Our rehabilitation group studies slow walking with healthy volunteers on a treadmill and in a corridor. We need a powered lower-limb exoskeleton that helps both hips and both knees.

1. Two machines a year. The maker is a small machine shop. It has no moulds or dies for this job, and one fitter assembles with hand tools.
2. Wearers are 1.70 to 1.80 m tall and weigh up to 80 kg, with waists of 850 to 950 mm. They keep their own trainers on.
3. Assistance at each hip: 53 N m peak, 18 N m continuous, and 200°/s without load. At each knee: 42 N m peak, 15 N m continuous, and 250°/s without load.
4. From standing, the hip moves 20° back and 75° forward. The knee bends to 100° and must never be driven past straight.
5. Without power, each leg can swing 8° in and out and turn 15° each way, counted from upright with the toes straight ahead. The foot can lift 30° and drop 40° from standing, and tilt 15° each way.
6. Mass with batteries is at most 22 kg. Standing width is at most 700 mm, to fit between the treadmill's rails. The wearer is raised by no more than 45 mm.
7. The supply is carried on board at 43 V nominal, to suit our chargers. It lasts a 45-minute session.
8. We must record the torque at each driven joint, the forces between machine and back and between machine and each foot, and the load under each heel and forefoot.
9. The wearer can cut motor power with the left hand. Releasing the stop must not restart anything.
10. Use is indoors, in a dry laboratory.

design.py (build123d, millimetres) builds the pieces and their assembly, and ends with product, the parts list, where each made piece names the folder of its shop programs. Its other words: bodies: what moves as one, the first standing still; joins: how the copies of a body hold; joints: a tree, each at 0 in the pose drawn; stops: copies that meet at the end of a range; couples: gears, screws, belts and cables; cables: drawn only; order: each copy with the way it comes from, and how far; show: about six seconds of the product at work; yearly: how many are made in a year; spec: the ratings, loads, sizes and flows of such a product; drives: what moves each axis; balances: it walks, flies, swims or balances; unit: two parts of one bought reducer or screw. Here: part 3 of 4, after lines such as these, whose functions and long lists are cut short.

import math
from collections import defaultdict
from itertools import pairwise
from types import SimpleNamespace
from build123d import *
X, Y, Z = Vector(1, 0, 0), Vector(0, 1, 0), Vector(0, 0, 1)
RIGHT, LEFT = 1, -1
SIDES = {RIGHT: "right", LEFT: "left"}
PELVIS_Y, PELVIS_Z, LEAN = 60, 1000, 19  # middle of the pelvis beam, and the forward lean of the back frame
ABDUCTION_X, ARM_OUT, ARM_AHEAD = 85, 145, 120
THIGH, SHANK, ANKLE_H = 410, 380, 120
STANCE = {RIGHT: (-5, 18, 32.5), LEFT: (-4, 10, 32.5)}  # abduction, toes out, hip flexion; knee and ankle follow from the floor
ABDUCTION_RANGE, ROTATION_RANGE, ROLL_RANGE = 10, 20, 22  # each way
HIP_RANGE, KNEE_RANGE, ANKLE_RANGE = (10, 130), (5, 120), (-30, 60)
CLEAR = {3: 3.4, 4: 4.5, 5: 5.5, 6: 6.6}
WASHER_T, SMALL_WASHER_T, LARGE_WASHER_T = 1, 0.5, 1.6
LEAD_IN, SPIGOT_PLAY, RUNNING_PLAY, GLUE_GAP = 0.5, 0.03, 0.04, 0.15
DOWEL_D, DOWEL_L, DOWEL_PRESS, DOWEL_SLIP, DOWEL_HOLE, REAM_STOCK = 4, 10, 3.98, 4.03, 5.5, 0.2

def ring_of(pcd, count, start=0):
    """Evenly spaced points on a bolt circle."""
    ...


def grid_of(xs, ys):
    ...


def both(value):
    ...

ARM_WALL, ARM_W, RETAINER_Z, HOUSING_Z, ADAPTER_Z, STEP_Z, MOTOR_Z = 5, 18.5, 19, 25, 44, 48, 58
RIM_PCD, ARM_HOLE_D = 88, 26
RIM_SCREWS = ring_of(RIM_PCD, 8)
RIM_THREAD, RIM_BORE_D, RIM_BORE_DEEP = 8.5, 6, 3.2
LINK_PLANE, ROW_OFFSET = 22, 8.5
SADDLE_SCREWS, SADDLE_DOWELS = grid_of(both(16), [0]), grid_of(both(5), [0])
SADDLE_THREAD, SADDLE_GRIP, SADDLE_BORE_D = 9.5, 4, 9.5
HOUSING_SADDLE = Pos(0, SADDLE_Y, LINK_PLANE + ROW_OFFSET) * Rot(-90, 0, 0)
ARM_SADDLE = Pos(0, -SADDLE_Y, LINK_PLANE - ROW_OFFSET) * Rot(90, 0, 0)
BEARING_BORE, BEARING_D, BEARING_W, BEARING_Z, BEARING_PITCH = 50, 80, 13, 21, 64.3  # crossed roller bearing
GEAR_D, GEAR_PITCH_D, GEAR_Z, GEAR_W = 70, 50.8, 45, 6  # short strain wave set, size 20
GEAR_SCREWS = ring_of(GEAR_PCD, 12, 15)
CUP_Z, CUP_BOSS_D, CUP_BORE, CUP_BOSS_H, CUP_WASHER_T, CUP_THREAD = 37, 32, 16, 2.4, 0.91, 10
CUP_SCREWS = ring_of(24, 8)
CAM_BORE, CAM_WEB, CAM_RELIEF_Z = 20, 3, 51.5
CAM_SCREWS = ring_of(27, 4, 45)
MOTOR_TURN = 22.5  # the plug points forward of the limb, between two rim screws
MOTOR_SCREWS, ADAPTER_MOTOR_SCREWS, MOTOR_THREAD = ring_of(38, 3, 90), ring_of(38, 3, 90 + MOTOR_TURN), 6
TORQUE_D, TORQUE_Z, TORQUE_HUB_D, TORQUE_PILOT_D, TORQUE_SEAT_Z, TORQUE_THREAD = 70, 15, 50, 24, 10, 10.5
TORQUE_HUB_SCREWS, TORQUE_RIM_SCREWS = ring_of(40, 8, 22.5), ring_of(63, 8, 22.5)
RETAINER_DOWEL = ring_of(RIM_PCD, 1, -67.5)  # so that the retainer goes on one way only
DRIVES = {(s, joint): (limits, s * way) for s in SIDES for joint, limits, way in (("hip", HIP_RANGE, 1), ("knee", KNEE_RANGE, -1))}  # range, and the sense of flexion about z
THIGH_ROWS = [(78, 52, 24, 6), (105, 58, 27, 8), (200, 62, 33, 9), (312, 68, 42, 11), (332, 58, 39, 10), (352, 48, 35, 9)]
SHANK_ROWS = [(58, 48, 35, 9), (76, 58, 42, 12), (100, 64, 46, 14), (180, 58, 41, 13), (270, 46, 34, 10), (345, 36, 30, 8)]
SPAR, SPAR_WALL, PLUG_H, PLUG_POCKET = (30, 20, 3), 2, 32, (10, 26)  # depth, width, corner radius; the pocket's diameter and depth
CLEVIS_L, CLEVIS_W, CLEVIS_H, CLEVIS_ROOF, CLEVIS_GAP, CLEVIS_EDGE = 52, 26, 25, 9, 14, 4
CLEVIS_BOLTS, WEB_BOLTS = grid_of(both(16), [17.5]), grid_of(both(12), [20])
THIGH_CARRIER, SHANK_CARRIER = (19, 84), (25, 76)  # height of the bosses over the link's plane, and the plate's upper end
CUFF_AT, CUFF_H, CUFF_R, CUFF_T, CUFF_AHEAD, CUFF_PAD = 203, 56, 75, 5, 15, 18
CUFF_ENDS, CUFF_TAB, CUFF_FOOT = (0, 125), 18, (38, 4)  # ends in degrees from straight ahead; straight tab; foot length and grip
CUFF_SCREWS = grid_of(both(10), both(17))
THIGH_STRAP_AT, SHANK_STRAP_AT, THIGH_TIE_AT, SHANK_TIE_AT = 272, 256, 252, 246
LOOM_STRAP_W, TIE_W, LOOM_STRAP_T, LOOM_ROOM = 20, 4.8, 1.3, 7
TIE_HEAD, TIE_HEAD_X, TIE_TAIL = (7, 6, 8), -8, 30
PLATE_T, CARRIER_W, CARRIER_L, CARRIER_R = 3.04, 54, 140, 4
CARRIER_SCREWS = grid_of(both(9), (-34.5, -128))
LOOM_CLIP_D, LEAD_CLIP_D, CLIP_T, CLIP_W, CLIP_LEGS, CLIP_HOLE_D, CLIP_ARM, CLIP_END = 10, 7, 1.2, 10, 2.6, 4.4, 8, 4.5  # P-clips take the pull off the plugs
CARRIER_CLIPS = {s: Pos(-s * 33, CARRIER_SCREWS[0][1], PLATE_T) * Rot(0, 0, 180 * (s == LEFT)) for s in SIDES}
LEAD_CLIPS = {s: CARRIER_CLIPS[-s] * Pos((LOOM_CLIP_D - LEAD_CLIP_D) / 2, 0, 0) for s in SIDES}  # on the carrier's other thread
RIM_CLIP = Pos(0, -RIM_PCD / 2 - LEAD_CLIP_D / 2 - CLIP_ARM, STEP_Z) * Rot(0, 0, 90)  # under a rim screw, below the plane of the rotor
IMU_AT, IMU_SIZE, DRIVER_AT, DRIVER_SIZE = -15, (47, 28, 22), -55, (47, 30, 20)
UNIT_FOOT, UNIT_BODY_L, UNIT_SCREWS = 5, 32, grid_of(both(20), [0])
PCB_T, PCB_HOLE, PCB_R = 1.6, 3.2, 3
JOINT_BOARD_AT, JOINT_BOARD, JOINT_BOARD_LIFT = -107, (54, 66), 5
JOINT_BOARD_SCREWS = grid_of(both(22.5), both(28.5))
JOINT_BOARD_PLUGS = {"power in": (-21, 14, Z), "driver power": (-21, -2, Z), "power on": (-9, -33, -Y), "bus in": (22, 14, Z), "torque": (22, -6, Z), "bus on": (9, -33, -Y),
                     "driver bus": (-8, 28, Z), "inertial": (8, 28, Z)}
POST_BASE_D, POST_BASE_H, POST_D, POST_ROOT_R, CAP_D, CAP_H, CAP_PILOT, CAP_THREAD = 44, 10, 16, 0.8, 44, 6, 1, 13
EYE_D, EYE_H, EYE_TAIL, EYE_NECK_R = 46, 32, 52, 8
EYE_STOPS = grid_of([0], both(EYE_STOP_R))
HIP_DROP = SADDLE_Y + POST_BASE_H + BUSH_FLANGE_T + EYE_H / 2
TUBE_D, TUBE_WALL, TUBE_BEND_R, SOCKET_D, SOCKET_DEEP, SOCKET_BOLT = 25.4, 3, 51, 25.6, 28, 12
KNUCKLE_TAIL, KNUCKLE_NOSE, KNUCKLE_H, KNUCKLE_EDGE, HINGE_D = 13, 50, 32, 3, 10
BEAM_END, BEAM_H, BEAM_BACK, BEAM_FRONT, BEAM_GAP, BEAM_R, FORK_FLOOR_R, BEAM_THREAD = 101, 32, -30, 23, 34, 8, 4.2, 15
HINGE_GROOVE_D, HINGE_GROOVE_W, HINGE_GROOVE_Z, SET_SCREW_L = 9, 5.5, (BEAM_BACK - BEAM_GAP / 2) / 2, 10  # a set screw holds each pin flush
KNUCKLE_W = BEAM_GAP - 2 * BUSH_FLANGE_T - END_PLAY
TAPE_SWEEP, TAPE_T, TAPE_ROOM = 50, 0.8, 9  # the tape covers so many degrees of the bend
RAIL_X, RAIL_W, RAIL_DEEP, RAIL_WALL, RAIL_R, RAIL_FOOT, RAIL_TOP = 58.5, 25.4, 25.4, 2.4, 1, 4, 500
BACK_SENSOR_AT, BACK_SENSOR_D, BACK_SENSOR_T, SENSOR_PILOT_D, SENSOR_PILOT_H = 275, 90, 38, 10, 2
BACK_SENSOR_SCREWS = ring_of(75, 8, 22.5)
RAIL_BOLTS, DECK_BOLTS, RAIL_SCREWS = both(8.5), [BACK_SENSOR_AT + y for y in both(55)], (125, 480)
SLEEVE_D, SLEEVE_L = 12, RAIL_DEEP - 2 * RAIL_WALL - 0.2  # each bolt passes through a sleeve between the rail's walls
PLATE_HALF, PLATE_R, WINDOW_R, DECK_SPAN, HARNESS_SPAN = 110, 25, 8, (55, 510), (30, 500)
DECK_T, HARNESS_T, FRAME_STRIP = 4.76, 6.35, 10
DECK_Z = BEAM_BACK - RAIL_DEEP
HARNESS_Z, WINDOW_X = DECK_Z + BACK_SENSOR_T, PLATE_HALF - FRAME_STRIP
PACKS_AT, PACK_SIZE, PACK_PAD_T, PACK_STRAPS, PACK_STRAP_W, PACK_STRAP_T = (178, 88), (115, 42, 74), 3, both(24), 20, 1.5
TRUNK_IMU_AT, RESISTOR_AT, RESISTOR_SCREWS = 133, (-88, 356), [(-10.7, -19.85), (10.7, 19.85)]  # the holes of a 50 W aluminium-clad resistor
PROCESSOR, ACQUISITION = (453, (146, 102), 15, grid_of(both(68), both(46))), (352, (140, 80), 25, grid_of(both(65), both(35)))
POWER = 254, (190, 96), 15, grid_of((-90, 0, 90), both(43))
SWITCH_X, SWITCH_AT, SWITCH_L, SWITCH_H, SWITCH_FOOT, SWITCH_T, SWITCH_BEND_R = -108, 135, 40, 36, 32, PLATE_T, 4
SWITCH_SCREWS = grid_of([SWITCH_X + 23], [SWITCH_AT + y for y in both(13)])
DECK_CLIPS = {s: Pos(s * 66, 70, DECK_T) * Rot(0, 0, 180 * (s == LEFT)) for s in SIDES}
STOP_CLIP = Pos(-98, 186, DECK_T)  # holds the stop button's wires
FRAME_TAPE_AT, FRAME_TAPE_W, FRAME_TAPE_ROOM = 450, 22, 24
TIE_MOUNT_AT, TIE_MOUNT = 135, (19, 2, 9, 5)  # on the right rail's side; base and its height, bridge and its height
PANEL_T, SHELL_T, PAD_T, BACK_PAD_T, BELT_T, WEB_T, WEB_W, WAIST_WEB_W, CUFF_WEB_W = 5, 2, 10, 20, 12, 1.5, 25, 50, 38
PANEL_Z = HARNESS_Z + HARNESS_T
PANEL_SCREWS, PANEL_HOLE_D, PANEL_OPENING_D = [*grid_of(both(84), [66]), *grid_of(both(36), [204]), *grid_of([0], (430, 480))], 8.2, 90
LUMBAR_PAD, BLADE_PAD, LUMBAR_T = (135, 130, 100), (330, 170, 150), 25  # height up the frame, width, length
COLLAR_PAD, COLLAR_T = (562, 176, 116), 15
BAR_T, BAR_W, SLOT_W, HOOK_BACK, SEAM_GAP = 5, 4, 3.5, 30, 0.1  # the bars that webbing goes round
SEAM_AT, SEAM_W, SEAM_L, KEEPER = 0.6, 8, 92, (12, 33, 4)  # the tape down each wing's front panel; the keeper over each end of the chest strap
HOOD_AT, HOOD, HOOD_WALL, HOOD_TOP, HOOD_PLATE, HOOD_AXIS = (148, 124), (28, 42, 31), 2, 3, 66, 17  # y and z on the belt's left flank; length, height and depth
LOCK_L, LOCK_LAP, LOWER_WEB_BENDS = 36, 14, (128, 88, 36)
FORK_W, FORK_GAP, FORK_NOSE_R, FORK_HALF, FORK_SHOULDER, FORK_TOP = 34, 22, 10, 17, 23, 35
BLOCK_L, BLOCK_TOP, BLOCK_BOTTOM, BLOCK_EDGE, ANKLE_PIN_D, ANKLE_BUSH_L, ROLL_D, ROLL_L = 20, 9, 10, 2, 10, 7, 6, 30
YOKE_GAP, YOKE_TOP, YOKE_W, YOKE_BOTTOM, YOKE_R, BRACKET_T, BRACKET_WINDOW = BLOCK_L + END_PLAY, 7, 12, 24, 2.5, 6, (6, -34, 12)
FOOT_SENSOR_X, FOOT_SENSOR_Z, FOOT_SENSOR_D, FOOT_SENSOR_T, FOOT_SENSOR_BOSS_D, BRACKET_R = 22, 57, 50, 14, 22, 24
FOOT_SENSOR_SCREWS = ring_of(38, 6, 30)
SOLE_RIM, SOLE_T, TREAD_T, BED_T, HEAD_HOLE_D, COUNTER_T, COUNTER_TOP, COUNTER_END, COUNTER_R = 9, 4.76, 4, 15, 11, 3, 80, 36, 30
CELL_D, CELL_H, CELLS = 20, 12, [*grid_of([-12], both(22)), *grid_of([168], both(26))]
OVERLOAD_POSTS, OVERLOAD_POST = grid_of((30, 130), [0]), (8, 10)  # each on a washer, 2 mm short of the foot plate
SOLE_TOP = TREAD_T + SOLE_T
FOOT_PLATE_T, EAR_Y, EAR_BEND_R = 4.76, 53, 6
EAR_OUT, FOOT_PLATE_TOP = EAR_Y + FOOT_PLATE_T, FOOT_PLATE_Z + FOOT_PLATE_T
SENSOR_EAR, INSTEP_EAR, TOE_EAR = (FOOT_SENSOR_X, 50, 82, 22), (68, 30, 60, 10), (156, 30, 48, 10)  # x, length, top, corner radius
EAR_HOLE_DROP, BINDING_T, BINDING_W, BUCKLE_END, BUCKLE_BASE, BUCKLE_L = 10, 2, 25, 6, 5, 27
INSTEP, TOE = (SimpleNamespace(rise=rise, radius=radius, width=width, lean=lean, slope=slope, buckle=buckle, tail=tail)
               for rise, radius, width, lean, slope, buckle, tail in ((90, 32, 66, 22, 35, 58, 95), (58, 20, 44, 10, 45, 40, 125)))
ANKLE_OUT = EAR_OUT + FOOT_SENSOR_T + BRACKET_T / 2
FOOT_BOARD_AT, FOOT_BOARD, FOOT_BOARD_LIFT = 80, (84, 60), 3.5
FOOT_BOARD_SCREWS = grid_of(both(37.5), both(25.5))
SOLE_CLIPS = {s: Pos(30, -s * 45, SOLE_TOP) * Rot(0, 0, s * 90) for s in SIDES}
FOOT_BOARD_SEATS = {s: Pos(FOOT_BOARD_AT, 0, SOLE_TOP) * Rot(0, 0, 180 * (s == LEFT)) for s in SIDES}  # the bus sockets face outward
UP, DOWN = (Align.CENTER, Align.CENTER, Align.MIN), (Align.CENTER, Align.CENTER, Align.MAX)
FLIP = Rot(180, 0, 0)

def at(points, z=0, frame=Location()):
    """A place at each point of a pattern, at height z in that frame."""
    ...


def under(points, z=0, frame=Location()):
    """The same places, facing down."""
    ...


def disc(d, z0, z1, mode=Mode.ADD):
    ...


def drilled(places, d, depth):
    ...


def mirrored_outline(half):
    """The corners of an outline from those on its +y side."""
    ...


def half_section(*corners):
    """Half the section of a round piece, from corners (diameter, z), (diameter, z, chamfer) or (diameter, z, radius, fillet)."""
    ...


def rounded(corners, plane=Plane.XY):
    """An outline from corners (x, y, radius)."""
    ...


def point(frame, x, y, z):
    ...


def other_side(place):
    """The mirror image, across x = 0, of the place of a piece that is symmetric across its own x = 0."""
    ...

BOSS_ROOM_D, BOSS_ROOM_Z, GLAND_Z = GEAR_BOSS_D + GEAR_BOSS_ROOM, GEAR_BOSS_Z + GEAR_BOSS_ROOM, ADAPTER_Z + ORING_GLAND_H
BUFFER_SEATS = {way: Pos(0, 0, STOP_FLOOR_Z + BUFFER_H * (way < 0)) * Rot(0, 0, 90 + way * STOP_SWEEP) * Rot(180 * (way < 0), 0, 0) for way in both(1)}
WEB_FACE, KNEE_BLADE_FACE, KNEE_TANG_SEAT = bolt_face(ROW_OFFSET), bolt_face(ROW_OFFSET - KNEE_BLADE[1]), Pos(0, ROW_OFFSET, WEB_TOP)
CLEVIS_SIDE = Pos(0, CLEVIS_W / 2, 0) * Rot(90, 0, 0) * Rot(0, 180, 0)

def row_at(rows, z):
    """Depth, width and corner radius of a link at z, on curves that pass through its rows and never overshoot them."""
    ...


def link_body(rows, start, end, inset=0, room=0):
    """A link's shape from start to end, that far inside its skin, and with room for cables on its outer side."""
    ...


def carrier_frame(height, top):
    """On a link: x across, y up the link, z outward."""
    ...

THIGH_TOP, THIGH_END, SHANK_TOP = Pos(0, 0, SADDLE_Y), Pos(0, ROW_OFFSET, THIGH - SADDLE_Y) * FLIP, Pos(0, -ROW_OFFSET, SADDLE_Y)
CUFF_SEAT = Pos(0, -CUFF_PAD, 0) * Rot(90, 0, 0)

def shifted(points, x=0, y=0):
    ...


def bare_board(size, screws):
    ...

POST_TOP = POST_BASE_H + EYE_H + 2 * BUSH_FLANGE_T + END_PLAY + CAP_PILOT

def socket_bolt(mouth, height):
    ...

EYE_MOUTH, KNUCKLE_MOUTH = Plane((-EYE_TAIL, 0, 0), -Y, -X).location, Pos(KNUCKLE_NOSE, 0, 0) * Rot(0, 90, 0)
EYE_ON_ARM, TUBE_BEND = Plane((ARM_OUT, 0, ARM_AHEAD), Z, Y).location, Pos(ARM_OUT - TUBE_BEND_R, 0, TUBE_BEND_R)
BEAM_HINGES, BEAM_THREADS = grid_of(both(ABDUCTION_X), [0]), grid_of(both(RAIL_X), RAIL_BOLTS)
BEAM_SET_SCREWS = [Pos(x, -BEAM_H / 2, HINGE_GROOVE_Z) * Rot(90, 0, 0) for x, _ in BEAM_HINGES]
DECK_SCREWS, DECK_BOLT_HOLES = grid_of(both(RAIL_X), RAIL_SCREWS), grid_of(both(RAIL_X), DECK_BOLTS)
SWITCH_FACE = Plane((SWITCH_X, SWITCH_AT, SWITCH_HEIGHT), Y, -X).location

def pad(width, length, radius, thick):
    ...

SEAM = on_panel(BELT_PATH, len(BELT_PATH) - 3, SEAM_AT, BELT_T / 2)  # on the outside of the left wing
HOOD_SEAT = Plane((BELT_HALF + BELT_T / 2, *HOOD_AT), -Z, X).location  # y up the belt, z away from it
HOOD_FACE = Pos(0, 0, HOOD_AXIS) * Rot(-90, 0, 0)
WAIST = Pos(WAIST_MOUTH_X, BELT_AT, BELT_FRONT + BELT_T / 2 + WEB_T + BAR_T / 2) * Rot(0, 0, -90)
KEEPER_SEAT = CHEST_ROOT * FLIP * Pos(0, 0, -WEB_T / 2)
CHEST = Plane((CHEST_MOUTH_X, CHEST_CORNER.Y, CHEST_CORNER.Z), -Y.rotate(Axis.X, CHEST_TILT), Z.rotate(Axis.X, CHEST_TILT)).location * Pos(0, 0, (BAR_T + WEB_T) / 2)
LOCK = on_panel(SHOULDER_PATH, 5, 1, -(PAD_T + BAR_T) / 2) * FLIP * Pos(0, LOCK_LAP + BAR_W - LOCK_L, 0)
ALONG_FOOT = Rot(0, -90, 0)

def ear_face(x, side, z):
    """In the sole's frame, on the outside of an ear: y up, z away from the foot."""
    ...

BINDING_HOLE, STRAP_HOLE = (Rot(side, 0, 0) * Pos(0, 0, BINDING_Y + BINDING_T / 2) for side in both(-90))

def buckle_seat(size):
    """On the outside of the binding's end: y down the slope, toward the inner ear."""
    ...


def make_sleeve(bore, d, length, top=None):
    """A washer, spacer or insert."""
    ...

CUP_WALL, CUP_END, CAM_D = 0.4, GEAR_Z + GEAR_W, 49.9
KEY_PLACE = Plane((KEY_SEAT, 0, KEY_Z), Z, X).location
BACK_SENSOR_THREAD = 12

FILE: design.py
SENSOR_SOCKET = 8, 7  # diameter and length
DRIVER_SOCKETS = {"motor": (-8, 9), "encoder": (8, 9), "power": (-8, -9), "bus": (8, -9)}
IMU_SOCKET, UNIT_SOCKET, CARD_SOCKET = (8, -7), (12, 7, 5), (20, 9, 8)
SPREADER_LIFT, SPREADER_T = 10, 2.5
CARD_SOCKETS = {"processor": (34, -44), "acquisition": (16, -32), "back sensor": (43, -32), "inertial": (-11, -32)}
RESISTOR = SimpleNamespace(body=(15, 50, 16), foot=(29, 10, 2.5), pin=2, reach=35)
PACK_SOCKET, PACK_SOCKET_Z = (16, 16, 8), 56
STOP_BUTTON = SimpleNamespace(thread=16, neck=9.5, collar=20, collar_h=5, head=30, head_h=14, rise=27, stem=13, travel=4, panel=2, nut_h=4, depth=28, tab=6)
TOGGLE = SimpleNamespace(body=(13, 8, 10), bush=6, bush_top=5, nut=8, nut_h=2, lever=3, top=15, tab=(0.8, 2, 5))
STOP_BUTTON_TABS, TOGGLE_TABS = grid_of(both(4.4), both(6.7)), grid_of(both(4.7), [0])


def force_sensor_body(d, thick, boss_d, boss_h):
    """A six-axis sensor between z = 0 and its thickness, with a pilot on each face and a socket toward -x."""
    waist, pilot = d - 4, SENSOR_PILOT_D - GLUE_GAP
    with BuildPart() as sensor:
        revolve(half_section((0, -SENSOR_PILOT_H), (pilot, -SENSOR_PILOT_H, LEAD_IN), (pilot, 0), (d, 0, LEAD_IN), (d, thick - 4), (waist, thick - 4), (waist, thick - 3), (d, thick - 3),
                             (d, thick, LEAD_IN), (boss_d, thick), (boss_d, thick + boss_h, LEAD_IN), (0, thick + boss_h)))
        with Locations(Pos(-waist / 2, 0, (thick - 4) / 2) * ALONG_FOOT):
            Cylinder(SENSOR_SOCKET[0] / 2, SENSOR_SOCKET[1] + 2, align=UP)
    return sensor.part


BACK_SENSOR_TURN = Rot(0, 0, 90)
BACK_SENSOR_THREADS = [BACK_SENSOR_TURN.inverse() * place for place in at(BACK_SENSOR_SCREWS, BACK_SENSOR_T) + under(BACK_SENSOR_SCREWS)]


def make_back_sensor():
    with BuildPart() as sensor:
        add(force_sensor_body(BACK_SENSOR_D, BACK_SENSOR_T, SENSOR_PILOT_D - GLUE_GAP, SENSOR_PILOT_H))
        drilled(BACK_SENSOR_THREADS, 5, BACK_SENSOR_THREAD)
    return sensor.part


def make_foot_sensor():
    with BuildPart() as sensor:
        add(force_sensor_body(FOOT_SENSOR_D, FOOT_SENSOR_T, FOOT_SENSOR_BOSS_D - RUNNING_PLAY, BRACKET_T))
        drilled(at(FOOT_SENSOR_SCREWS, FOOT_SENSOR_T), 4, FOOT_SENSOR_T)
    return sensor.part


def make_load_cell():
    with BuildPart() as cell:
        revolve(half_section((4, 0), (CELL_D - 6, 0), (CELL_D - 6, 1), (CELL_D, 1, LEAD_IN), (CELL_D, CELL_H - 1, LEAD_IN), (CELL_D - 6, CELL_H - 1), (CELL_D - 6, CELL_H), (4, CELL_H)))
    return cell.part


def unit_case(size):
    """A small case with a foot for two screws."""
    with BuildPart() as case:
        Box(UNIT_BODY_L, *size[1:], align=UP)
        fillet(case.edges().group_by(Axis.Z)[-1], 1.5)
        with BuildSketch():
            RectangleRounded(*size[:2], 2)
        extrude(amount=UNIT_FOOT)
        drilled(at(UNIT_SCREWS, UNIT_FOOT), CLEAR[3], UNIT_FOOT)
    return case.part


def make_inertial_sensor():
    with BuildPart() as sensor:
        add(unit_case(IMU_SIZE))
        with Locations((*IMU_SOCKET, IMU_SIZE[2])):
            Box(*UNIT_SOCKET, align=UP)
    return sensor.part


def make_servo_driver():
    return unit_case(DRIVER_SIZE)


def make_driver_sockets():
    with BuildPart() as sockets:
        with Locations((0, 0, DRIVER_SIZE[2])):
            Box(UNIT_BODY_L - 8, DRIVER_SIZE[1] - 12, 1, align=UP)
            with Locations(*DRIVER_SOCKETS.values()):
                Box(*UNIT_SOCKET, align=UP)
    return sockets.part


def make_processor():
    with BuildPart() as card:
        add(bare_board(PROCESSOR[1], PROCESSOR[3]))
        with Locations((0, 8, PCB_T)):
            Box(40, 40, SPREADER_LIFT, align=UP)
        with Locations(*at(grid_of((-44, -18, 8, CARD_SOCKETS["processor"][0]), [CARD_SOCKETS["processor"][1]]), PCB_T)):
            Box(*CARD_SOCKET, align=UP)
    return card.part


def make_heat_spreader():
    length, width = PROCESSOR[1]
    with BuildPart() as spreader:
        with BuildSketch(Plane.XY.offset(PCB_T + SPREADER_LIFT)):
            with Locations((0, 7)):
                RectangleRounded(length, width - 14, PCB_R)
            with Locations(*PROCESSOR[3]):
                RectangleRounded(16, 24, PCB_R, mode=Mode.SUBTRACT)
        extrude(amount=SPREADER_T)
    return spreader.part


def make_acquisition_card():
    with BuildPart() as card:
        add(bare_board(ACQUISITION[1], ACQUISITION[3]))
        with Locations(*at(grid_of(both(30), [31]), PCB_T)):
            Box(52, 9, 12, align=UP)
        with Locations(*at([CARD_SOCKETS[name] for name in ("inertial", "acquisition", "back sensor")], PCB_T)):
            Box(*CARD_SOCKET, align=UP)
        with Locations(*at(grid_of((-40, 0, 40), [0]), PCB_T)):
            Box(18, 18, 2, align=UP)
    return card.part


def make_brake_resistor():
    r = RESISTOR
    with BuildPart() as resistor:
        Box(*r.body, align=UP)
        chamfer(resistor.edges().filter_by(Axis.Y).group_by(Axis.Z)[-1], 3)
        for x, y in RESISTOR_SCREWS:
            with Locations((math.copysign(r.foot[0] / 4, x), y)):
                Box(r.foot[0] / 2, *r.foot[1:], align=UP)
        with Locations(Pos(0, 0, r.body[2] / 2) * Rot(90, 0, 0)):
            Cylinder(r.pin / 2, 2 * r.reach)
        drilled(at(RESISTOR_SCREWS, r.foot[2]), PCB_HOLE, r.foot[2])
    return resistor.part


def make_pack():
    with BuildPart() as pack:
        Box(*PACK_SIZE, align=UP)
        fillet(pack.edges(), 3)
        with Locations((PACK_SIZE[0] / 2, 0, PACK_SOCKET_Z)):
            Box(*PACK_SOCKET)
    return pack.part


def make_pack_strap():
    """Round a pack, its pad and the plate between two slots."""
    height = DECK_T + PACK_PAD_T + PACK_SIZE[2]
    with BuildPart() as strap:
        with BuildSketch(Plane.YZ):
            with Locations((0, height / 2)):
                RectangleRounded(PACK_SIZE[1] + 2 * PACK_STRAP_T, height + 2 * PACK_STRAP_T, PACK_STRAP_T + 0.1)
                Rectangle(PACK_SIZE[1], height, mode=Mode.SUBTRACT)
        extrude(amount=PACK_STRAP_W / 2, both=True)
    return strap.part


def make_stop_button_body():
    b = STOP_BUTTON
    with BuildPart() as body:
        revolve(half_section((0, -b.neck), (b.thread, -b.neck), (b.thread, 0), (b.collar, 0), (b.collar, b.collar_h, 1), (b.stem + 0.4, b.collar_h), (b.stem + 0.4, 0), (0, 0)))
    return body.part


def make_stop_button_head():
    b = STOP_BUTTON
    with BuildPart() as head:
        disc(b.head, b.rise - b.head_h, b.rise)
        fillet(head.edges().group_by(Axis.Z)[-1], b.head_h / 2)
        disc(b.stem, b.travel, b.rise - b.head_h)
    return head.part


def make_stop_button_nut():
    return make_sleeve(STOP_BUTTON.thread, STOP_BUTTON.collar, STOP_BUTTON.nut_h, -STOP_BUTTON.panel)


def make_stop_button_contacts():
    b = STOP_BUTTON
    with BuildPart() as contacts:
        with BuildSketch(Plane.XY.offset(-b.neck)):
            RectangleRounded(b.collar, b.collar, 2)
        extrude(amount=b.neck - b.depth)
        with Locations(*at(STOP_BUTTON_TABS, -b.depth)):
            Box(2.8, 0.5, b.tab, align=DOWN)
    return contacts.part


def make_main_switch():
    t = TOGGLE
    with BuildPart() as switch:
        disc(t.bush, -SWITCH_T, t.bush_top)
        disc(t.lever, t.bush_top, t.top)
        fillet(switch.edges().group_by(Axis.Z)[-1], 1.2)
        with Locations((0, 0, -SWITCH_T)):
            Box(*t.body, align=DOWN)
        with Locations(*at(TOGGLE_TABS, -SWITCH_T - t.body[2])):
            Box(*t.tab, align=DOWN)
    return switch.part


def make_main_switch_nut():
    with BuildPart() as nut:
        with BuildSketch():
            RegularPolygon(TOGGLE.nut / 2, 6, major_radius=False)
            Circle(TOGGLE.bush / 2, mode=Mode.SUBTRACT)
        extrude(amount=TOGGLE.nut_h)
    return nut.part


# ================================================================ bought pieces: buckles, straps and tape
def buckle_half(size, length):
    """One half of a side-release buckle, from its mouth along +y to its bar."""
    strap, width, height, *_ = size
    taper = length - BAR_W - SLOT_W
    with BuildPart() as half:
        with BuildSketch(Plane.YZ):
            Polygon(*[(y, z) for y, z, _ in mirrored_outline([(0, height / 2, 0), (taper - 4, height / 2, 0), (taper, BAR_T / 2, 0), (length, BAR_T / 2, 0)])], align=None)
        extrude(amount=width / 2, both=True)
        fillet(half.edges().filter_by(Axis.Z).group_by(Axis.Y)[-1], 2.5)
        with Locations((0, taper + SLOT_W / 2)):
            Box(strap + 1, SLOT_W, height, mode=Mode.SUBTRACT)
    return half.part


def buckle_prongs(size):
    """The mouth's length, the prongs' length, and their room across and in height."""
    return size[3] / 6, size[3] - 2 * (BAR_W + SLOT_W), size[1] - 8, size[2] - 3.2


def make_buckle_socket(size):
    mouth, deep, wide, high = buckle_prongs(size)
    with BuildPart() as socket:
        add(Rot(0, 0, 180) * buckle_half(size, size[3]))
        Box(wide, deep + 1, high, align=(Align.CENTER, Align.MAX, Align.CENTER), mode=Mode.SUBTRACT)
        with Locations(*grid_of(both(size[1] / 2), [-(mouth + deep) / 2])):
            Box(0.4 * size[1], deep - mouth, size[2], mode=Mode.SUBTRACT)
    return socket.part


def make_buckle_plug(size):
    mouth, deep, wide, high = buckle_prongs(size)
    edge, barb = wide / 2 - 0.2, mouth + 0.2
    with BuildPart() as plug:
        add(buckle_half(size, size[4]))
        with BuildSketch():
            Polygon((edge - 3, 0), (edge - 3, -deep), (edge - 1, -deep), (size[1] / 2, -(mouth + deep) / 2), (size[1] / 2, -barb), (edge, -barb), (edge, 0), align=None)
            Rectangle(2, 0.8 * deep, align=(Align.MIN, Align.MAX))
            mirror(about=Plane.YZ)
        extrude(amount=high / 2 - 0.2, both=True)
    return plug.part


def make_ladder_lock():
    with BuildPart() as lock:
        with BuildSketch():
            with Locations((0, LOCK_L / 2 - BAR_W)):
                RectangleRounded(WEB_W + 7, LOCK_L, 3)
            with Locations(*grid_of([0], (SLOT_W / 2, 1.5 * SLOT_W + BAR_W))):
                Rectangle(WEB_W + 1, SLOT_W, mode=Mode.SUBTRACT)
        extrude(amount=BAR_T / 2, both=True)
    return lock.part


def make_cam_buckle():
    """Screwed to its binding at the origin; the strap runs along y between base and lever."""
    width, top = BINDING_W + 6, BUCKLE_BASE + BINDING_T + 5
    with BuildPart() as buckle:
        extrude(rounded([(-width / 2, -BUCKLE_END, BUCKLE_END), (width / 2, -BUCKLE_END, BUCKLE_END), (width / 2, BUCKLE_L, 0), (-width / 2, BUCKLE_L, 0)]), BUCKLE_BASE)
        with BuildSketch(Plane.YZ):
            Polygon((BUCKLE_END, 0), (BUCKLE_L, 0), (BUCKLE_L, top - 2), (BUCKLE_L - 5, top), (BUCKLE_END, top - 3), align=None)
        extrude(amount=width / 2, both=True)
        with Locations((0, 0, BUCKLE_BASE)):
            Box(BINDING_W + 1, 4 * BUCKLE_L, BINDING_T, align=UP, mode=Mode.SUBTRACT)
        drilled([Pos(0, 0, BUCKLE_BASE)], 4, BUCKLE_BASE)
    return buckle.part


def make_cable_clip(d):
    """Drawn closed, with its two legs as one."""
    screw, middle = d / 2 + CLIP_ARM, d / 2 + CLIP_T
    with BuildPart() as clip:
        extrude(rounded([(0, -CLIP_W / 2, 0), (screw + CLIP_END, -CLIP_W / 2, 4), (screw + CLIP_END, CLIP_W / 2, 4), (0, CLIP_W / 2, 0)]), CLIP_LEGS)
        with Locations(Pos(0, 0, middle) * Rot(90, 0, 0)):
            Cylinder(middle, CLIP_W)
            Cylinder(d / 2, CLIP_W, mode=Mode.SUBTRACT)
        drilled([Pos(screw, 0, CLIP_LEGS)], CLIP_HOLE_D, CLIP_LEGS)
    return clip.part

def make_loom_strap(rows, z, width):
    """Round a link and the cables on its outer side."""
    with BuildPart() as strap:
        add(link_body(rows, z - width / 2, z + width / 2, -LOOM_STRAP_T, LOOM_ROOM))
        add(link_body(rows, z - width / 2 - 1, z + width / 2 + 1, 0, LOOM_ROOM), mode=Mode.SUBTRACT)
    return strap.part


def make_cable_tie(rows, z):
    """With its head and its tail on the link's outer side."""
    with BuildPart() as tie:
        add(make_loom_strap(rows, z, TIE_W))
        with Locations((TIE_HEAD_X, row_at(rows, z)[1] / 2 + LOOM_ROOM + LOOM_STRAP_T / 2, z)):
            Box(*TIE_HEAD, align=(Align.CENTER, Align.MIN, Align.CENTER))
            Box(LOOM_STRAP_T, TIE_TAIL, TIE_W, align=(Align.CENTER, Align.MIN, Align.CENTER))
    return tie.part


def make_tie_mount():
    base, base_h, bridge, bridge_h = TIE_MOUNT
    with BuildPart() as mount:
        add(pad(base, base, 2, base_h))
        Box(bridge, bridge, bridge_h, align=UP)
        with Locations((0, 0, base_h)):
            Box(bridge, TIE_W, LOOM_STRAP_T, align=UP, mode=Mode.SUBTRACT)
    return mount.part


def make_strap_keeper():
    with BuildPart() as keeper:
        add(pad(*KEEPER[:2], 2, KEEPER[2]))
        Box(KEEPER[0], WEB_W + 1, WEB_T, align=UP, mode=Mode.SUBTRACT)
    return keeper.part


def make_spar(span):
    with BuildPart() as tube:
        with BuildSketch(Plane.XY.offset(span[0])):
            RectangleRounded(*SPAR)
            RectangleRounded(SPAR[0] - 2 * SPAR_WALL, SPAR[1] - 2 * SPAR_WALL, SPAR[2] - SPAR_WALL, mode=Mode.SUBTRACT)
        extrude(amount=span[1] - span[0])
    return tube.part


def make_tube_tape():
    """Round the bend of the pelvis tube and the loom behind it; the origin is the bend's centre."""
    with BuildPart() as tape:
        with BuildSketch(Plane.YZ):
            with Locations((0, -TUBE_BEND_R - TAPE_ROOM / 2)):
                SlotCenterToCenter(TAPE_ROOM, TUBE_D + 2 * TAPE_T, rotation=90)
                SlotCenterToCenter(TAPE_ROOM, TUBE_D, rotation=90, mode=Mode.SUBTRACT)
        revolve(axis=-Axis.Y, revolution_arc=TAPE_SWEEP)
    return tape.part


def make_frame_tape():
    """Round the edge of the harness plate and the spare length of the back sensor's lead."""
    with BuildPart() as tape:
        with BuildSketch(Plane.XZ):
            with Locations((0, (HARNESS_T - FRAME_TAPE_ROOM) / 2)):
                RectangleRounded(FRAME_STRIP + 2 * TAPE_T, HARNESS_T + FRAME_TAPE_ROOM + 2 * TAPE_T, TAPE_T + 0.1)
                Rectangle(FRAME_STRIP, HARNESS_T + FRAME_TAPE_ROOM, mode=Mode.SUBTRACT)
        extrude(amount=FRAME_TAPE_W / 2, both=True)
    return tape.part


# ================================================================ where everything stands
BACK = Pos(0, PELVIS_Y, PELVIS_Z) * Rot(90 + LEAN, 0, 0)
DECK = Pos(0, 0, DECK_Z) * Rot(0, 180, 0)  # in the back frame: x to the wearer's right, z rearward
DOWN_THE_LINK = Rot(90, 0, 0)


def leg_frames(s):
    """The frames of one leg in the stance, and the angles of its joints; the sole lies flat on the floor."""
    abduction, toes, flexion = STANCE[s]
    arm = BACK * Pos(-s * ABDUCTION_X, 0, 0) * Rot(0, 0, -s * abduction)
    swivel = arm * Pos(-s * ARM_OUT, 0, ARM_AHEAD)
    hip = swivel * Rot(0, -s * (toes + 90), 0) * Pos(0, -HIP_DROP, -LINK_PLANE - ROW_OFFSET)
    thigh = hip * Rot(0, 0, s * flexion)
    knee = thigh * Pos(0, -THIGH, -ROW_OFFSET)
    ahead, up = s * Plane(knee).x_dir.Z, Plane(knee).y_dir.Z
    bend = math.degrees(math.atan2(ahead, up) + math.acos((point(knee, 0, 0, LINK_PLANE).Z - ANKLE_H) / SHANK / math.hypot(ahead, up)))
    shank = knee * Rot(0, 0, -s * bend)
    ankle = shank * Pos(0, -SHANK, LINK_PLANE) * Rot(0, 180 * (s == LEFT), 0)
    lift, roll = math.degrees(math.atan2(-Plane(ankle).x_dir.Z, Plane(ankle).y_dir.Z)), math.degrees(math.asin(Plane(ankle).z_dir.Z))
    block = ankle * Rot(0, 0, lift)
    foot = block * Rot(roll, 0, 0)
    return SimpleNamespace(
        s=s, side=SIDES[s], arm=arm, outward=arm * Rot(0, 0, 180 * (s == RIGHT)), swivel=swivel, hip=hip, thigh=thigh, knee=knee, shank=shank, ankle=ankle, block=block, foot=foot,
        sole=foot * Pos(0, -ANKLE_H, -s * ANKLE_OUT) * Rot(-90, 0, 0), thigh_link=thigh * Pos(0, 0, LINK_PLANE - ROW_OFFSET) * DOWN_THE_LINK,
        shank_link=shank * Pos(0, 0, LINK_PLANE) * DOWN_THE_LINK, angles=dict(abduction=abduction, rotation=toes, hip=flexion, knee=bend, ankle=lift, roll=roll))


LEGS = [leg_frames(s) for s in SIDES]


def direction(frame, way):
    return point(frame, *way) - frame.position


# ================================================================ the order of assembly, which also places every copy
PLACES, BODIES, JOINS, ORDER, STOPS, MESHES, MOTORS, CABLES = defaultdict(list), defaultdict(list), [], [], [], {}, {}, []
FRAME, LOOM_FIXINGS = "back frame", {RIGHT: "cable tie", LEFT: "loom strap"}


class Unit:
    """Pieces that are put together step by step. Places are given in the unit's frame, and ways in the frame of the place."""

    def __init__(self, name, body, frame):
        self.name, self.body, self.frame, self.steps = name, body, frame, []

    def on(self, body, frame):
        """The same steps, carried on in another body and frame."""
        other = Unit(self.name, body, frame)
        other.steps = self.steps
        return other

    def copy(self, piece, place=Location()):
        PLACES[piece].append(self.frame * place)
        BODIES[self.body].append(name := f"{piece}-{len(PLACES[piece])}")
        return name

    def step(self, names, place=Location(), way=Z, travel=40):
        self.steps.append({"put": names, "from": direction(self.frame * place, way), "travel": travel} if self.steps else {"put": names})
        return names

    def put(self, piece, place=Location(), way=Z, travel=40, **joins):
        return self.many(piece, [place], way, travel, **joins)[0]

    def many(self, piece, places, way=Z, travel=40, **joins):
        names = self.step([self.copy(piece, place) for place in places], places[0], way, travel)
        JOINS.extend([name, other, join] for name in names for join, other in joins.items())
        return names

    def lay(self, piece, place, how, **joins):
        """A band that is wound or threaded where it stays."""
        self.steps.append({"put": [name := self.copy(piece, place)], "in_place": how})
        JOINS.extend([name, other, join] for join, others in joins.items() for other in others)
        return name

    def take(self, unit, place=Location(), way=Z, travel=60):
        ORDER.append({"group": unit.name, "steps": unit.steps})
        self.step([f"@{unit.name}"], place, way, travel)

    def bolt(self, screw, places, grip, m):
        """Screws right through, with lock nuts."""
        self.many(screw, places, travel=50)
        self.many(f"Lock nut M{m}", [place * Pos(0, 0, -grip) * FLIP for place in places], travel=15)

    def card(self, pieces, place, screws, lift, screw):
        """A board on its spacers."""
        self.many(f"Spacer {lift}", at(screws, 0, place), travel=10)
        names = self.step([self.copy(piece, place * Pos(0, 0, lift)) for piece in pieces], place, travel=20)
        self.many(screw, at(screws, lift + PCB_T, place))
        JOINS.extend([names[0], cooler, "glue"] for cooler in names[1:])  # a heat spreader comes fixed to its board, on a thermal pad

    def clip(self, d, seat, screw="Button screw M3x6"):
        eye = seat * Pos(d / 2 + CLIP_ARM, 0, CLIP_LEGS)
        self.put(f"Cable clip {d}", seat, travel=30)
        self.put("Washer M3", eye, travel=30)
        self.put(screw, eye * Pos(0, 0, SMALL_WASHER_T))

    def on_washers(self, screw, places):
        self.many("Large washer M4", places, travel=10)
        self.many(screw, [place * Pos(0, 0, WASHER_T) for place in places], travel=25)


def saddle_dowels(unit, saddle, piece):
    unit.many("Dowel 4x10", at(SADDLE_DOWELS, -DOWEL_L / 2, saddle), travel=15, press=piece)


def rim_clip_turn(s, joint):
    """The leads are clipped under the first rim screw past the motor's plug, in the sense of flexion."""
    return (s + DRIVES[s, joint][1]) * MOTOR_TURN


def drive(leg, joint, upper, lower, fixed, turned):
    """One drive, from its frames before and after the joint. Cup and ring are meshed and screwed down in view; the cam is turned into them last."""
    name, gear, (limits, way) = f"{leg.side} {joint}", joint.capitalize(), DRIVES[leg.s, joint]
    clocked = fixed * Rot(0, 0, leg.s * MOTOR_TURN)
    motor = Unit(f"{name} motor", upper, clocked * Rot(0, 0, -MOTOR_TURN))
    rotor = motor.on(f"{name} rotor", clocked)
    adapter = motor.put("Motor adapter")
    motor.put("Shaft seal", travel=10, press=adapter)
    keyed = Unit(f"{name} keyed motor", upper, clocked)
    stator, *_, shaft = keyed.step([*map(keyed.copy, ("Motor stator", "Motor windings", "Motor board", "Motor plug")), rotor.copy("Motor rotor")])
    keyed.on(rotor.body, clocked).put("Key", KEY_PLACE, travel=10)
    motor.take(keyed, travel=20)
    motor.many("Sunk screw M4x12", under(ADAPTER_MOTOR_SCREWS, CAM_RELIEF_Z), travel=25)
    rotor.put("Cam hub", way=-Z, travel=25)
    cam = rotor.put(f"{gear} wave generator", way=-Z, travel=20)
    rotor.many("Sunk screw M3x6", under(CAM_SCREWS, GEAR_Z), travel=20)
    rotor.on_washers("Cap screw M3x8", [Pos(0, 0, GEAR_Z) * FLIP])

    output = Unit(f"{name} drive", lower, turned)
    case = output.on(upper, fixed)
    output.put("Output flange")
    output.step([output.copy("Bearing inner ring", Pos(0, 0, BEARING_Z)), case.copy("Bearing outer ring", Pos(0, 0, BEARING_Z))], way=-Z, travel=25)
    output.put("Clamp ring", way=-Z, travel=15)
    output.step([output.copy("Torque sensor"), output.copy("Torque amplifier")], way=-Z, travel=10)
    output.many("Cap screw M4x20", under(TORQUE_HUB_SCREWS, TORQUE_SEAT_Z))
    cup = output.put(f"{gear} flexspline", travel=10)
    output.put("Cup washer", Pos(0, 0, CUP_Z + CUP_BOSS_H), travel=15)
    output.many("Cap screw M4x12", at(CUP_SCREWS, CUP_Z + CUP_BOSS_H + CUP_WASHER_T), travel=25)
    housing = case.put("Joint housing", travel=30)
    case.many("Dowel 4x10", at(RETAINER_DOWEL, HOUSING_Z - DOWEL_L / 2), -Z, press=housing)
    retainer = case.put(f"{name.capitalize()} retainer", way=-Z)
    case.many("Cap screw M3x10", under(RIM_SCREWS, RETAINER_Z + RIM_BORE_DEEP))
    case.put(f"{gear} circular spline", travel=10)
    case.many("Cap screw M3x12", at(GEAR_SCREWS, CUP_END), travel=20)
    stops = Unit(f"{name} output arm", lower, turned)
    arm = stops.put("Output arm")
    buffers = [stops.put("Stop buffer", BUFFER_SEATS[end], Z * end, 20, glue=arm) for end in (way, -way)]
    output.take(stops, way=-Z, travel=35)
    output.many("Sunk screw M4x12", under(TORQUE_RIM_SCREWS))
    case.put("O-ring", Pos(0, 0, (ADAPTER_Z + GLAND_Z) / 2), travel=15)
    case.take(motor, travel=25)
    turn = rim_clip_turn(leg.s, joint)
    case.many("Cap screw M3x10", at(ring_of(RIM_PCD, len(RIM_SCREWS), turn - 90)[1:], STEP_Z))
    case.clip(LEAD_CLIP_D, Rot(0, 0, turn) * RIM_CLIP, "Cap screw M3x12")
    saddle_dowels(case, HOUSING_SADDLE, housing)
    saddle_dowels(output, ARM_SADDLE, arm)
    STOPS.extend({"joint": name, "at": limit - leg.angles[joint], "between": [retainer, buffer]} for limit, buffer in zip(limits, buffers))
    MESHES[name], MOTORS[name] = [cam, cup], [stator, shaft]
    return case, output


def fitting(unit, piece, saddle):
    name = unit.put(piece, saddle, travel=15)
    unit.many("Cap screw M5x12", at(SADDLE_SCREWS, SADDLE_GRIP, saddle), travel=50)
    return name


def electrics(unit, s, link, carrier):
    """The carrier plate on a link's outer side, with what it bears."""
    unit.many("Insert M3", at(CARRIER_SCREWS, 0, carrier), travel=10, press=link)
    unit.put("Carrier plate", carrier, travel=10)
    unit.many("Button screw M3x8", at(CARRIER_SCREWS, PLATE_T, carrier))
    unit.clip(LOOM_CLIP_D, carrier * CARRIER_CLIPS[s])
    unit.clip(LEAD_CLIP_D, carrier * LEAD_CLIPS[s])
    for y, pieces in ((IMU_AT, ["Inertial sensor"]), (DRIVER_AT, ["Servo driver", "Driver sockets"])):
        unit.step([unit.copy(part, carrier * Pos(0, y, PLATE_T)) for part in pieces], carrier, travel=30)
        unit.many("Button screw M3x8", at(UNIT_SCREWS, UNIT_FOOT, carrier * Pos(0, y, PLATE_T)))
    unit.card(["Joint board"], carrier * Pos(0, JOINT_BOARD_AT, PLATE_T), JOINT_BOARD_SCREWS, JOINT_BOARD_LIFT, "Button screw M3x10")


def foot(leg):
    s = leg.s
    unit = Unit(f"{leg.side} shoe", f"{leg.side} foot", leg.sole)
    sole = unit.put("Sole plate", Pos(0, 0, TREAD_T))
    unit.card(["Foot board"], FOOT_BOARD_SEATS[s], FOOT_BOARD_SCREWS, FOOT_BOARD_LIFT, "Button screw M3x8")
    unit.clip(LEAD_CLIP_D, SOLE_CLIPS[s])
    unit.many("Load cell", at(CELLS, SOLE_TOP))
    unit.many("Button screw M4x10", under(CELLS, TREAD_T))
    unit.many("Large washer M4", at(OVERLOAD_POSTS, SOLE_TOP))
    unit.many("Overload post", at(OVERLOAD_POSTS, SOLE_TOP + WASHER_T))
    unit.many("Button screw M4x12", under(OVERLOAD_POSTS, TREAD_T))
    unit.many("Large washer M4", at(CELLS, SOLE_TOP + CELL_H), travel=10)
    plate = unit.put(f"{leg.side.capitalize()} foot plate")
    unit.many("Button screw M4x10", at(CELLS, FOOT_PLATE_TOP))
    face = ear_face(FOOT_SENSOR_X, -s, FOOT_SENSOR_Z) * Rot(0, 0, 180 * (s == LEFT))
    unit.put("Foot sensor", face, travel=15)
    unit.many("Button screw M4x10", under(FOOT_SENSOR_SCREWS, -FOOT_PLATE_T, face), travel=20)
    bracket = unit.on(unit.body, leg.foot).put("Ankle bracket", way=Z * s, travel=15)
    unit.many("Button screw M4x12", at(FOOT_SENSOR_SCREWS, FOOT_SENSOR_T + BRACKET_T, face))
    unit.put("Tread", way=-Z, travel=10, glue=sole)
    bed = unit.put("Foot bed", Pos(0, 0, FOOT_PLATE_TOP), travel=70, glue=plate)
    unit.lay("Heel counter", Location(), "threaded", glue=[bed, plate])
    for name, (x, _, top, _), size in (("Instep", INSTEP_EAR, INSTEP), ("Toe", TOE_EAR, TOE)):
        place = Pos(x, 0, top - EAR_HOLE_DROP) * Rot(0, size.lean, 0) * Rot(0, 0, 180 * (s == LEFT))
        binding = Unit(f"{leg.side} {name.lower()} binding", unit.body, leg.sole * place)
        binding.put(f"{name} binding")
        binding.put("Cam buckle", buckle_seat(size), travel=15)
        binding.on_washers("Button screw M4x8", under([(0, 0)], -BINDING_T, buckle_seat(size)))
        unit.take(binding, place, travel=100)
        unit.lay(f"{name} strap", place, "threaded")
        for hole in (BINDING_HOLE, STRAP_HOLE):
            unit.on_washers("Button screw M4x8", [place * hole])
    return unit, bracket


def pelvis_arm(leg):
    unit = Unit(f"{leg.side} pelvis arm unit", f"{leg.side} pelvis arm", leg.outward)
    knuckle = unit.put("Abduction knuckle")
    for side in (Location(), FLIP):
        unit.put("Bush 10x12", side * Pos(0, 0, KNUCKLE_W / 2), travel=15, press=knuckle)
    tube = unit.put("Pelvis tube", way=X, glue=knuckle)
    upright = EYE_ON_ARM * Rot(180 * (leg.s == RIGHT), 0, 0)
    eye = unit.put("Hip eye", upright, X, glue=tube)
    for side in (Location(), FLIP):
        unit.put("Bush 16x12", upright * side * Pos(0, 0, EYE_H / 2), travel=15, press=eye)
    unit.bolt("Button screw M5x40", [socket_bolt(Rot(180 * (leg.s == RIGHT), 0, 0) * KNUCKLE_MOUTH, KNUCKLE_H), socket_bolt(upright * EYE_MOUTH, EYE_H)], KNUCKLE_H, 5)
    return unit, knuckle, tube, eye


def bonded_link(leg, limb, frame, *tangs):
    """A shell with its tube and its tangs, each as (piece, place), bonded in a jig."""
    unit = Unit(f"{leg.side} {limb} link", f"{leg.side} {limb}", frame)
    shell = unit.put(limb.capitalize())
    tube = unit.put(f"{limb.capitalize()} tube", travel=300, glue=shell)
    for piece, place in tangs:
        unit.put(piece, place, -Z, 70, glue=tube)
    return unit, shell, tube


def hang_leg(main, leg, beam):
    """One leg, built downward from the pelvis beam. Each link unscrews from its drives."""
    s, side, angles = leg.s, leg.side, leg.angles
    stop = lambda joint, key, limits, pairs: STOPS.extend({"joint": f"{side} {joint}", "at": limit - angles[key], "between": pair} for limit, pair in zip(limits, pairs))
    arm, knuckle, tube, eye = pelvis_arm(leg)
    main.on(arm.body, leg.outward).take(arm, way=X, travel=50)
    main.put("Hinge pin", Pos(-s * ABDUCTION_X, 0, 0), travel=60)
    main.put("Set screw M5x10", BEAM_SET_SCREWS[s == LEFT] * Pos(0, 0, SET_SCREW_L + (HINGE_GROOVE_D - BEAM_H) / 2), travel=20)
    main.on(arm.body, leg.outward).lay("Tube tape", TUBE_BEND, "wound", glue=[tube])
    stop("hip abduction", "abduction", both(ABDUCTION_RANGE), 2 * [[knuckle, beam]])

    hip, thigh, shank = (f"{side} {body}" for body in ("hip housing", "thigh", "shank"))
    case, output = drive(leg, "hip", hip, thigh, leg.hip, leg.thigh)
    post = fitting(case, "Hip post", HOUSING_SADDLE)
    pins = case.many("Dowel 4x10", at(EYE_STOPS, POST_BASE_H - DOWEL_L / 2, HOUSING_SADDLE), travel=50, press=post)
    fitting(output, "Thigh clevis", ARM_SADDLE)
    here = main.on(hip, leg.hip * HOUSING_SADDLE)
    here.take(case, way=-Z, travel=45)
    here.put("Hip cap", Pos(0, 0, POST_TOP - CAP_PILOT), travel=10)
    here.put("Sunk screw M6x16", Pos(0, 0, POST_TOP - CAP_PILOT + CAP_H), travel=25)
    stop("hip rotation", "rotation", both(ROTATION_RANGE), 2 * [[pins[0], eye]])

    unit, upper, _ = bonded_link(leg, "thigh", leg.thigh_link, ("Hip tang", THIGH_TOP * Pos(0, 0, CLEVIS_H)), ("Knee tang", THIGH_END * KNEE_TANG_SEAT))
    cuff_place = Pos(0, 0, CUFF_AT) * Rot(0, 180 * (s == LEFT), 0)
    unit.many("Insert M4", at(CUFF_SCREWS, 0, cuff_place * CUFF_SEAT), travel=10, press=upper)
    unit.put("Cuff", cuff_place, -Y, 10)
    unit.many("Button screw M4x10", at(CUFF_SCREWS, CUFF_FOOT[1], cuff_place * CUFF_SEAT), travel=20)
    unit.lay("Cuff strap", cuff_place, "threaded")
    here = main.on(thigh, leg.thigh_link)
    here.take(unit, travel=25)
    here.many("Sunk screw M5x25", at(CLEVIS_BOLTS, 0, THIGH_TOP * CLEVIS_SIDE), travel=30)

    case, output = drive(leg, "knee", thigh, shank, leg.knee, leg.shank)
    fitting(case, "Knee fitting", HOUSING_SADDLE)
    fitting(output, "Knee fitting", ARM_SADDLE)
    here.take(case, travel=40)
    here.many("Sunk screw M6x16", at(WEB_BOLTS, 0, THIGH_END * KNEE_BLADE_FACE), travel=35)
    electrics(here, s, upper, carrier_frame(*THIGH_CARRIER))
    here.lay(f"Thigh {LOOM_FIXINGS[s]}", Location(), "tied", tie=[upper])

    unit, lower, spar = bonded_link(leg, "shank", leg.shank_link, ("Knee tang", SHANK_TOP * KNEE_TANG_SEAT))
    ankle = Unit(f"{side} ankle unit", shank, leg.ankle)
    fork = ankle.put("Ankle fork", glue=spar)
    for turn in (Location(), Rot(0, 180, 0)):
        bush = ankle.copy("Bush 10x7", place := turn * Pos(0, 0, -FORK_GAP / 2))
        ankle.steps.append({"put": [bush], "path": [direction(leg.ankle * place, way) for way in (Z * ANKLE_BUSH_L, -Y * FORK_W)]})
        JOINS.append([bush, fork, "press"])
    cross = ankle.on(f"{side} ankle block", leg.block)
    block = cross.put("Ankle block", way=-Y.rotate(Axis.Z, -angles["ankle"]), travel=50)
    cross.put("Ankle pin")
    unit.take(ankle, travel=40)
    here = main.on(shank, leg.shank_link)
    here.take(unit, travel=40)
    here.many("Sunk screw M6x16", at(WEB_BOLTS, 0, SHANK_TOP * KNEE_BLADE_FACE), travel=35)
    electrics(here, s, lower, carrier_frame(*SHANK_CARRIER))
    here.lay(f"Shank {LOOM_FIXINGS[s]}", Location(), "tied", tie=[lower])
    stop("ankle", "ankle", ANKLE_RANGE, 2 * [[fork, block]])

    shoe, bracket = foot(leg)
    here = main.on(shoe.body, leg.foot)
    here.take(shoe, way=-Y, travel=30)
    here.put("Shoulder screw 6x30", ALONG_FOOT * Pos(0, 0, -YOKE_GAP / 2), travel=45)
    stop("ankle roll", "roll", both(ROLL_RANGE), 2 * [[bracket, block]])


def harness():
    unit, face = Unit("harness", FRAME, BACK), PANEL_Z + PANEL_T
    panel = unit.put("Back panel", Pos(0, 0, PANEL_Z))
    belt, straps = unit.put("Belt", sew=panel), {}
    for s, side in SIDES.items():
        straps[s] = unit.put(f"{side.capitalize()} shoulder strap", sew=panel)
        unit.lay(f"{side.capitalize()} lifter", Location(), "threaded", sew=[panel, straps[s]])
        place = LOCK if s == LEFT else other_side(LOCK)
        unit.put("Ladder lock", place, sew=straps[s])
        unit.lay("Lower webbing", place, "threaded", sew=[belt])
    for strap, place, anchors in (("waist", WAIST, {RIGHT: belt, LEFT: belt}), ("chest", CHEST, straps)):
        buckle, _ = unit.step([unit.copy(f"{strap.capitalize()} buckle {half}", place) for half in ("socket", "plug")], place)
        unit.lay(f"Right {strap} webbing", Location(), "threaded", sew=[anchors[RIGHT], buckle])
        unit.lay(f"Left {strap} webbing", Location(), "threaded", sew=[anchors[LEFT]])
    for s in SIDES:
        seam, keeper = (place if s == LEFT else other_side(place) for place in (SEAM, KEEPER_SEAT))
        unit.put("Seam tape", seam, travel=10, sew=belt)
        unit.put("Strap keeper", keeper, travel=10, sew=straps[s])
    unit.put("Stop hood", HOOD_SEAT, travel=10, sew=belt)
    button = HOOD_SEAT * HOOD_FACE
    unit.step([unit.copy("Stop button body", button), unit.copy("Stop button head", button)], button, travel=20)
    unit.put("Stop button nut", button * Pos(0, 0, STOP_BUTTON.panel - HOOD_TOP), -Z, 50)
    unit.put("Stop button contacts", button, -Z, 50)
    for s, side in SIDES.items():
        unit.put(f"{side.capitalize()} shoulder padding", way=X * s, travel=70, glue=straps[s])
    padding = unit.put("Belt padding", way=-Y, travel=120, glue=belt)
    unit.put("Lumbar pad", Pos(0, LUMBAR_PAD[0], face + BELT_T), glue=padding)
    unit.put("Blade pad", Pos(0, BLADE_PAD[0], face), glue=panel)
    unit.put("Collar pad", Pos(0, COLLAR_PAD[0], PANEL_Z - COLLAR_T), -Z, glue=panel)
    return unit


def rail(main, s):
    """With the sleeves that are slid in from its ends and glued between its walls."""
    unit = Unit(f"{SIDES[s]} rail", FRAME, BACK * Pos(-s * RAIL_X, 0, BEAM_BACK))
    tube = unit.put("Rail")
    for bolts, way, travel in ((RAIL_BOLTS, -Y, 50), (DECK_BOLTS, Y, 300)):
        unit.many("Rail sleeve", at(grid_of([0], bolts), -(RAIL_DEEP + SLEEVE_L) / 2), way, travel, glue=tube)
    main.take(unit, way=-Z)
    return tube


def backpack(main):
    beam = main.put("Pelvis beam")
    rails = {s: rail(main, s) for s in SIDES}
    main.many("Washer M6", under(BEAM_THREADS, DECK_Z), travel=10)
    main.many("Cap screw M6x40", under(BEAM_THREADS, DECK_Z - LARGE_WASHER_T), travel=45)
    main.put("Tie mount", Plane((-RAIL_X - RAIL_W / 2, TIE_MOUNT_AT, BEAM_BACK - RAIL_DEEP / 2), Z, -X).location, travel=10, glue=rails[RIGHT])
    deck, top = main.on(FRAME, BACK * DECK), Pos(0, 0, DECK_T)
    plate = deck.put("Equipment plate")
    deck.many("Button screw M4x8", at(DECK_SCREWS, DECK_T))
    main.bolt("Button screw M5x40", at(DECK_BOLT_HOLES, BEAM_BACK), RAIL_DEEP + DECK_T, 5)
    deck.put("Switch bracket", top)
    deck.many("Button screw M4x8", at(SWITCH_SCREWS, SWITCH_T, top))
    for s in SIDES:
        deck.clip(LOOM_CLIP_D, DECK_CLIPS[s])
    deck.clip(LEAD_CLIP_D, STOP_CLIP)
    main.put("Back sensor", Pos(0, BACK_SENSOR_AT, DECK_Z) * BACK_SENSOR_TURN)
    deck.many("Button screw M5x16", at(shifted(BACK_SENSOR_SCREWS, y=BACK_SENSOR_AT), DECK_T))
    front = main.put("Harness plate", Pos(0, 0, HARNESS_Z))
    main.many("Button screw M5x16", at(shifted(BACK_SENSOR_SCREWS, y=BACK_SENSOR_AT), PANEL_Z))
    main.lay("Frame tape", Pos(FRAME_STRIP / 2 - PLATE_HALF, FRAME_TAPE_AT, HARNESS_Z), "wound", glue=[front])
    for piece, place, screws, foot, screw in (("Inertial sensor", Pos(0, TRUNK_IMU_AT), UNIT_SCREWS, UNIT_FOOT, "M3x8"), ("Brake resistor", Pos(*RESISTOR_AT), RESISTOR_SCREWS, RESISTOR.foot[2], "M3x6")):
        deck.put(piece, top * place, travel=30)
        deck.many(f"Button screw {screw}", at(screws, foot, top * place))
    for pieces, card in ((["Processor", "Heat spreader"], PROCESSOR), (["Acquisition card"], ACQUISITION), (["Power board"], POWER)):
        deck.card(pieces, top * Pos(0, card[0]), card[3], card[2], f"Button screw M3x{card[2] + 5}")
    deck.put("Main switch", top * SWITCH_FACE, -Z, 20)
    deck.put("Main switch nut", top * SWITCH_FACE, travel=20)
    for piece, y in zip(("Upper pack", "Lower pack"), PACKS_AT):
        deck.put("Pack pad", top * Pos(0, y), glue=plate)
        pack = deck.put(piece, top * Pos(0, y, PACK_PAD_T), travel=80)
        for x in PACK_STRAPS:
            deck.lay("Pack strap", Pos(x, y, 0), "threaded", tie=[pack, plate])
    return beam


def put_together():
    main = Unit("exoskeleton", FRAME, BACK)
    beam = backpack(main)
    for leg in LEGS:
        hang_leg(main, leg, beam)
    main.take(harness(), travel=40)
    main.many("Panel sleeve", at(PANEL_SCREWS, PANEL_Z), travel=10)
    main.on_washers("Button screw M4x12", at(PANEL_SCREWS, PANEL_Z + PANEL_T))
    ORDER.extend(main.steps)


put_together()


# ================================================================ cables
POWER_LOOM_D, BUS_LOOM_D, MOTOR_LEAD_D, PACK_LEAD_D, SIGNAL_D, WIRE_D = 5.5, 4.5, 4, 3.5, 2.5, 1.8
UPRIGHT_SOCKET_H, FLAT_SOCKET_H, COIL_R, COIL_PITCH, COIL_DROP = 7, 2.5, 28, 18, 30  # a spare turn hangs behind each hip, so that it can flex fully


def run(body, frame, *stations):
    """A stretch of cable on one body, through stations (x, y, z, heading)."""
    return [[body, point(frame, x, y, z), direction(frame, way).normalized()] for x, y, z, way in stations]


def socket(body, board, plug, sense, aside=(0, 0)):
    """The end of a cable that leaves (1) or enters (-1) a socket on a board."""
    x, y, way = plug
    return run(body, board, (x + aside[0], y + aside[1], PCB_T + (UPRIGHT_SOCKET_H if way == Z else FLAT_SOCKET_H), way * sense))


def clipped(body, seat, clip, d, side, sense):
    """A cable's way through a clip that it shares with another, on the screw's side (1) or away from it (-1)."""
    return run(body, seat, *[(side * (clip - d) / 2, sense * y, clip / 2 + CLIP_T, Y * sense) for y in both(CLIP_W / 2)])


def cable(d, colour, *stretches):
    CABLES.append({"d": d, "finish": f"{colour} rubber", "through": [station for stretch in stretches for station in stretch]})

def link_electrics(leg, limb):
    """The frames on a thigh or shank that its cables refer to."""
    frame, rows, carrier, fixing = {"thigh": (leg.thigh_link, THIGH_ROWS, THIGH_CARRIER, {LEFT: THIGH_STRAP_AT, RIGHT: THIGH_TIE_AT}),
                                    "shank": (leg.shank_link, SHANK_ROWS, SHANK_CARRIER, {LEFT: SHANK_STRAP_AT, RIGHT: SHANK_TIE_AT})}[limb]
    plate, edges = frame * carrier_frame(*carrier) * Pos(0, 0, PLATE_T), [fixing[leg.s] + side for side in both({LEFT: LOOM_STRAP_W, RIGHT: TIE_W}[leg.s] / 2)]
    body, board = f"{leg.side} {limb}", plate * Pos(0, JOINT_BOARD_AT, JOINT_BOARD_LIFT)
    clip, lead_clip = (frame * carrier_frame(*carrier) * seats[leg.s] for seats in (CARRIER_CLIPS, LEAD_CLIPS))
    return SimpleNamespace(body=body, frame=frame, plate=plate, clip=clip, lead_clip=lead_clip, plug=lambda name, sense: socket(body, board, JOINT_BOARD_PLUGS[name], sense),
                           tied=lambda kind: run(body, frame, *[(JOINT_BOARD_PLUGS[f"{kind} on"][0], row_at(rows, z)[1] / 2 + LOOM_ROOM / 2, z, Z) for z in edges]))
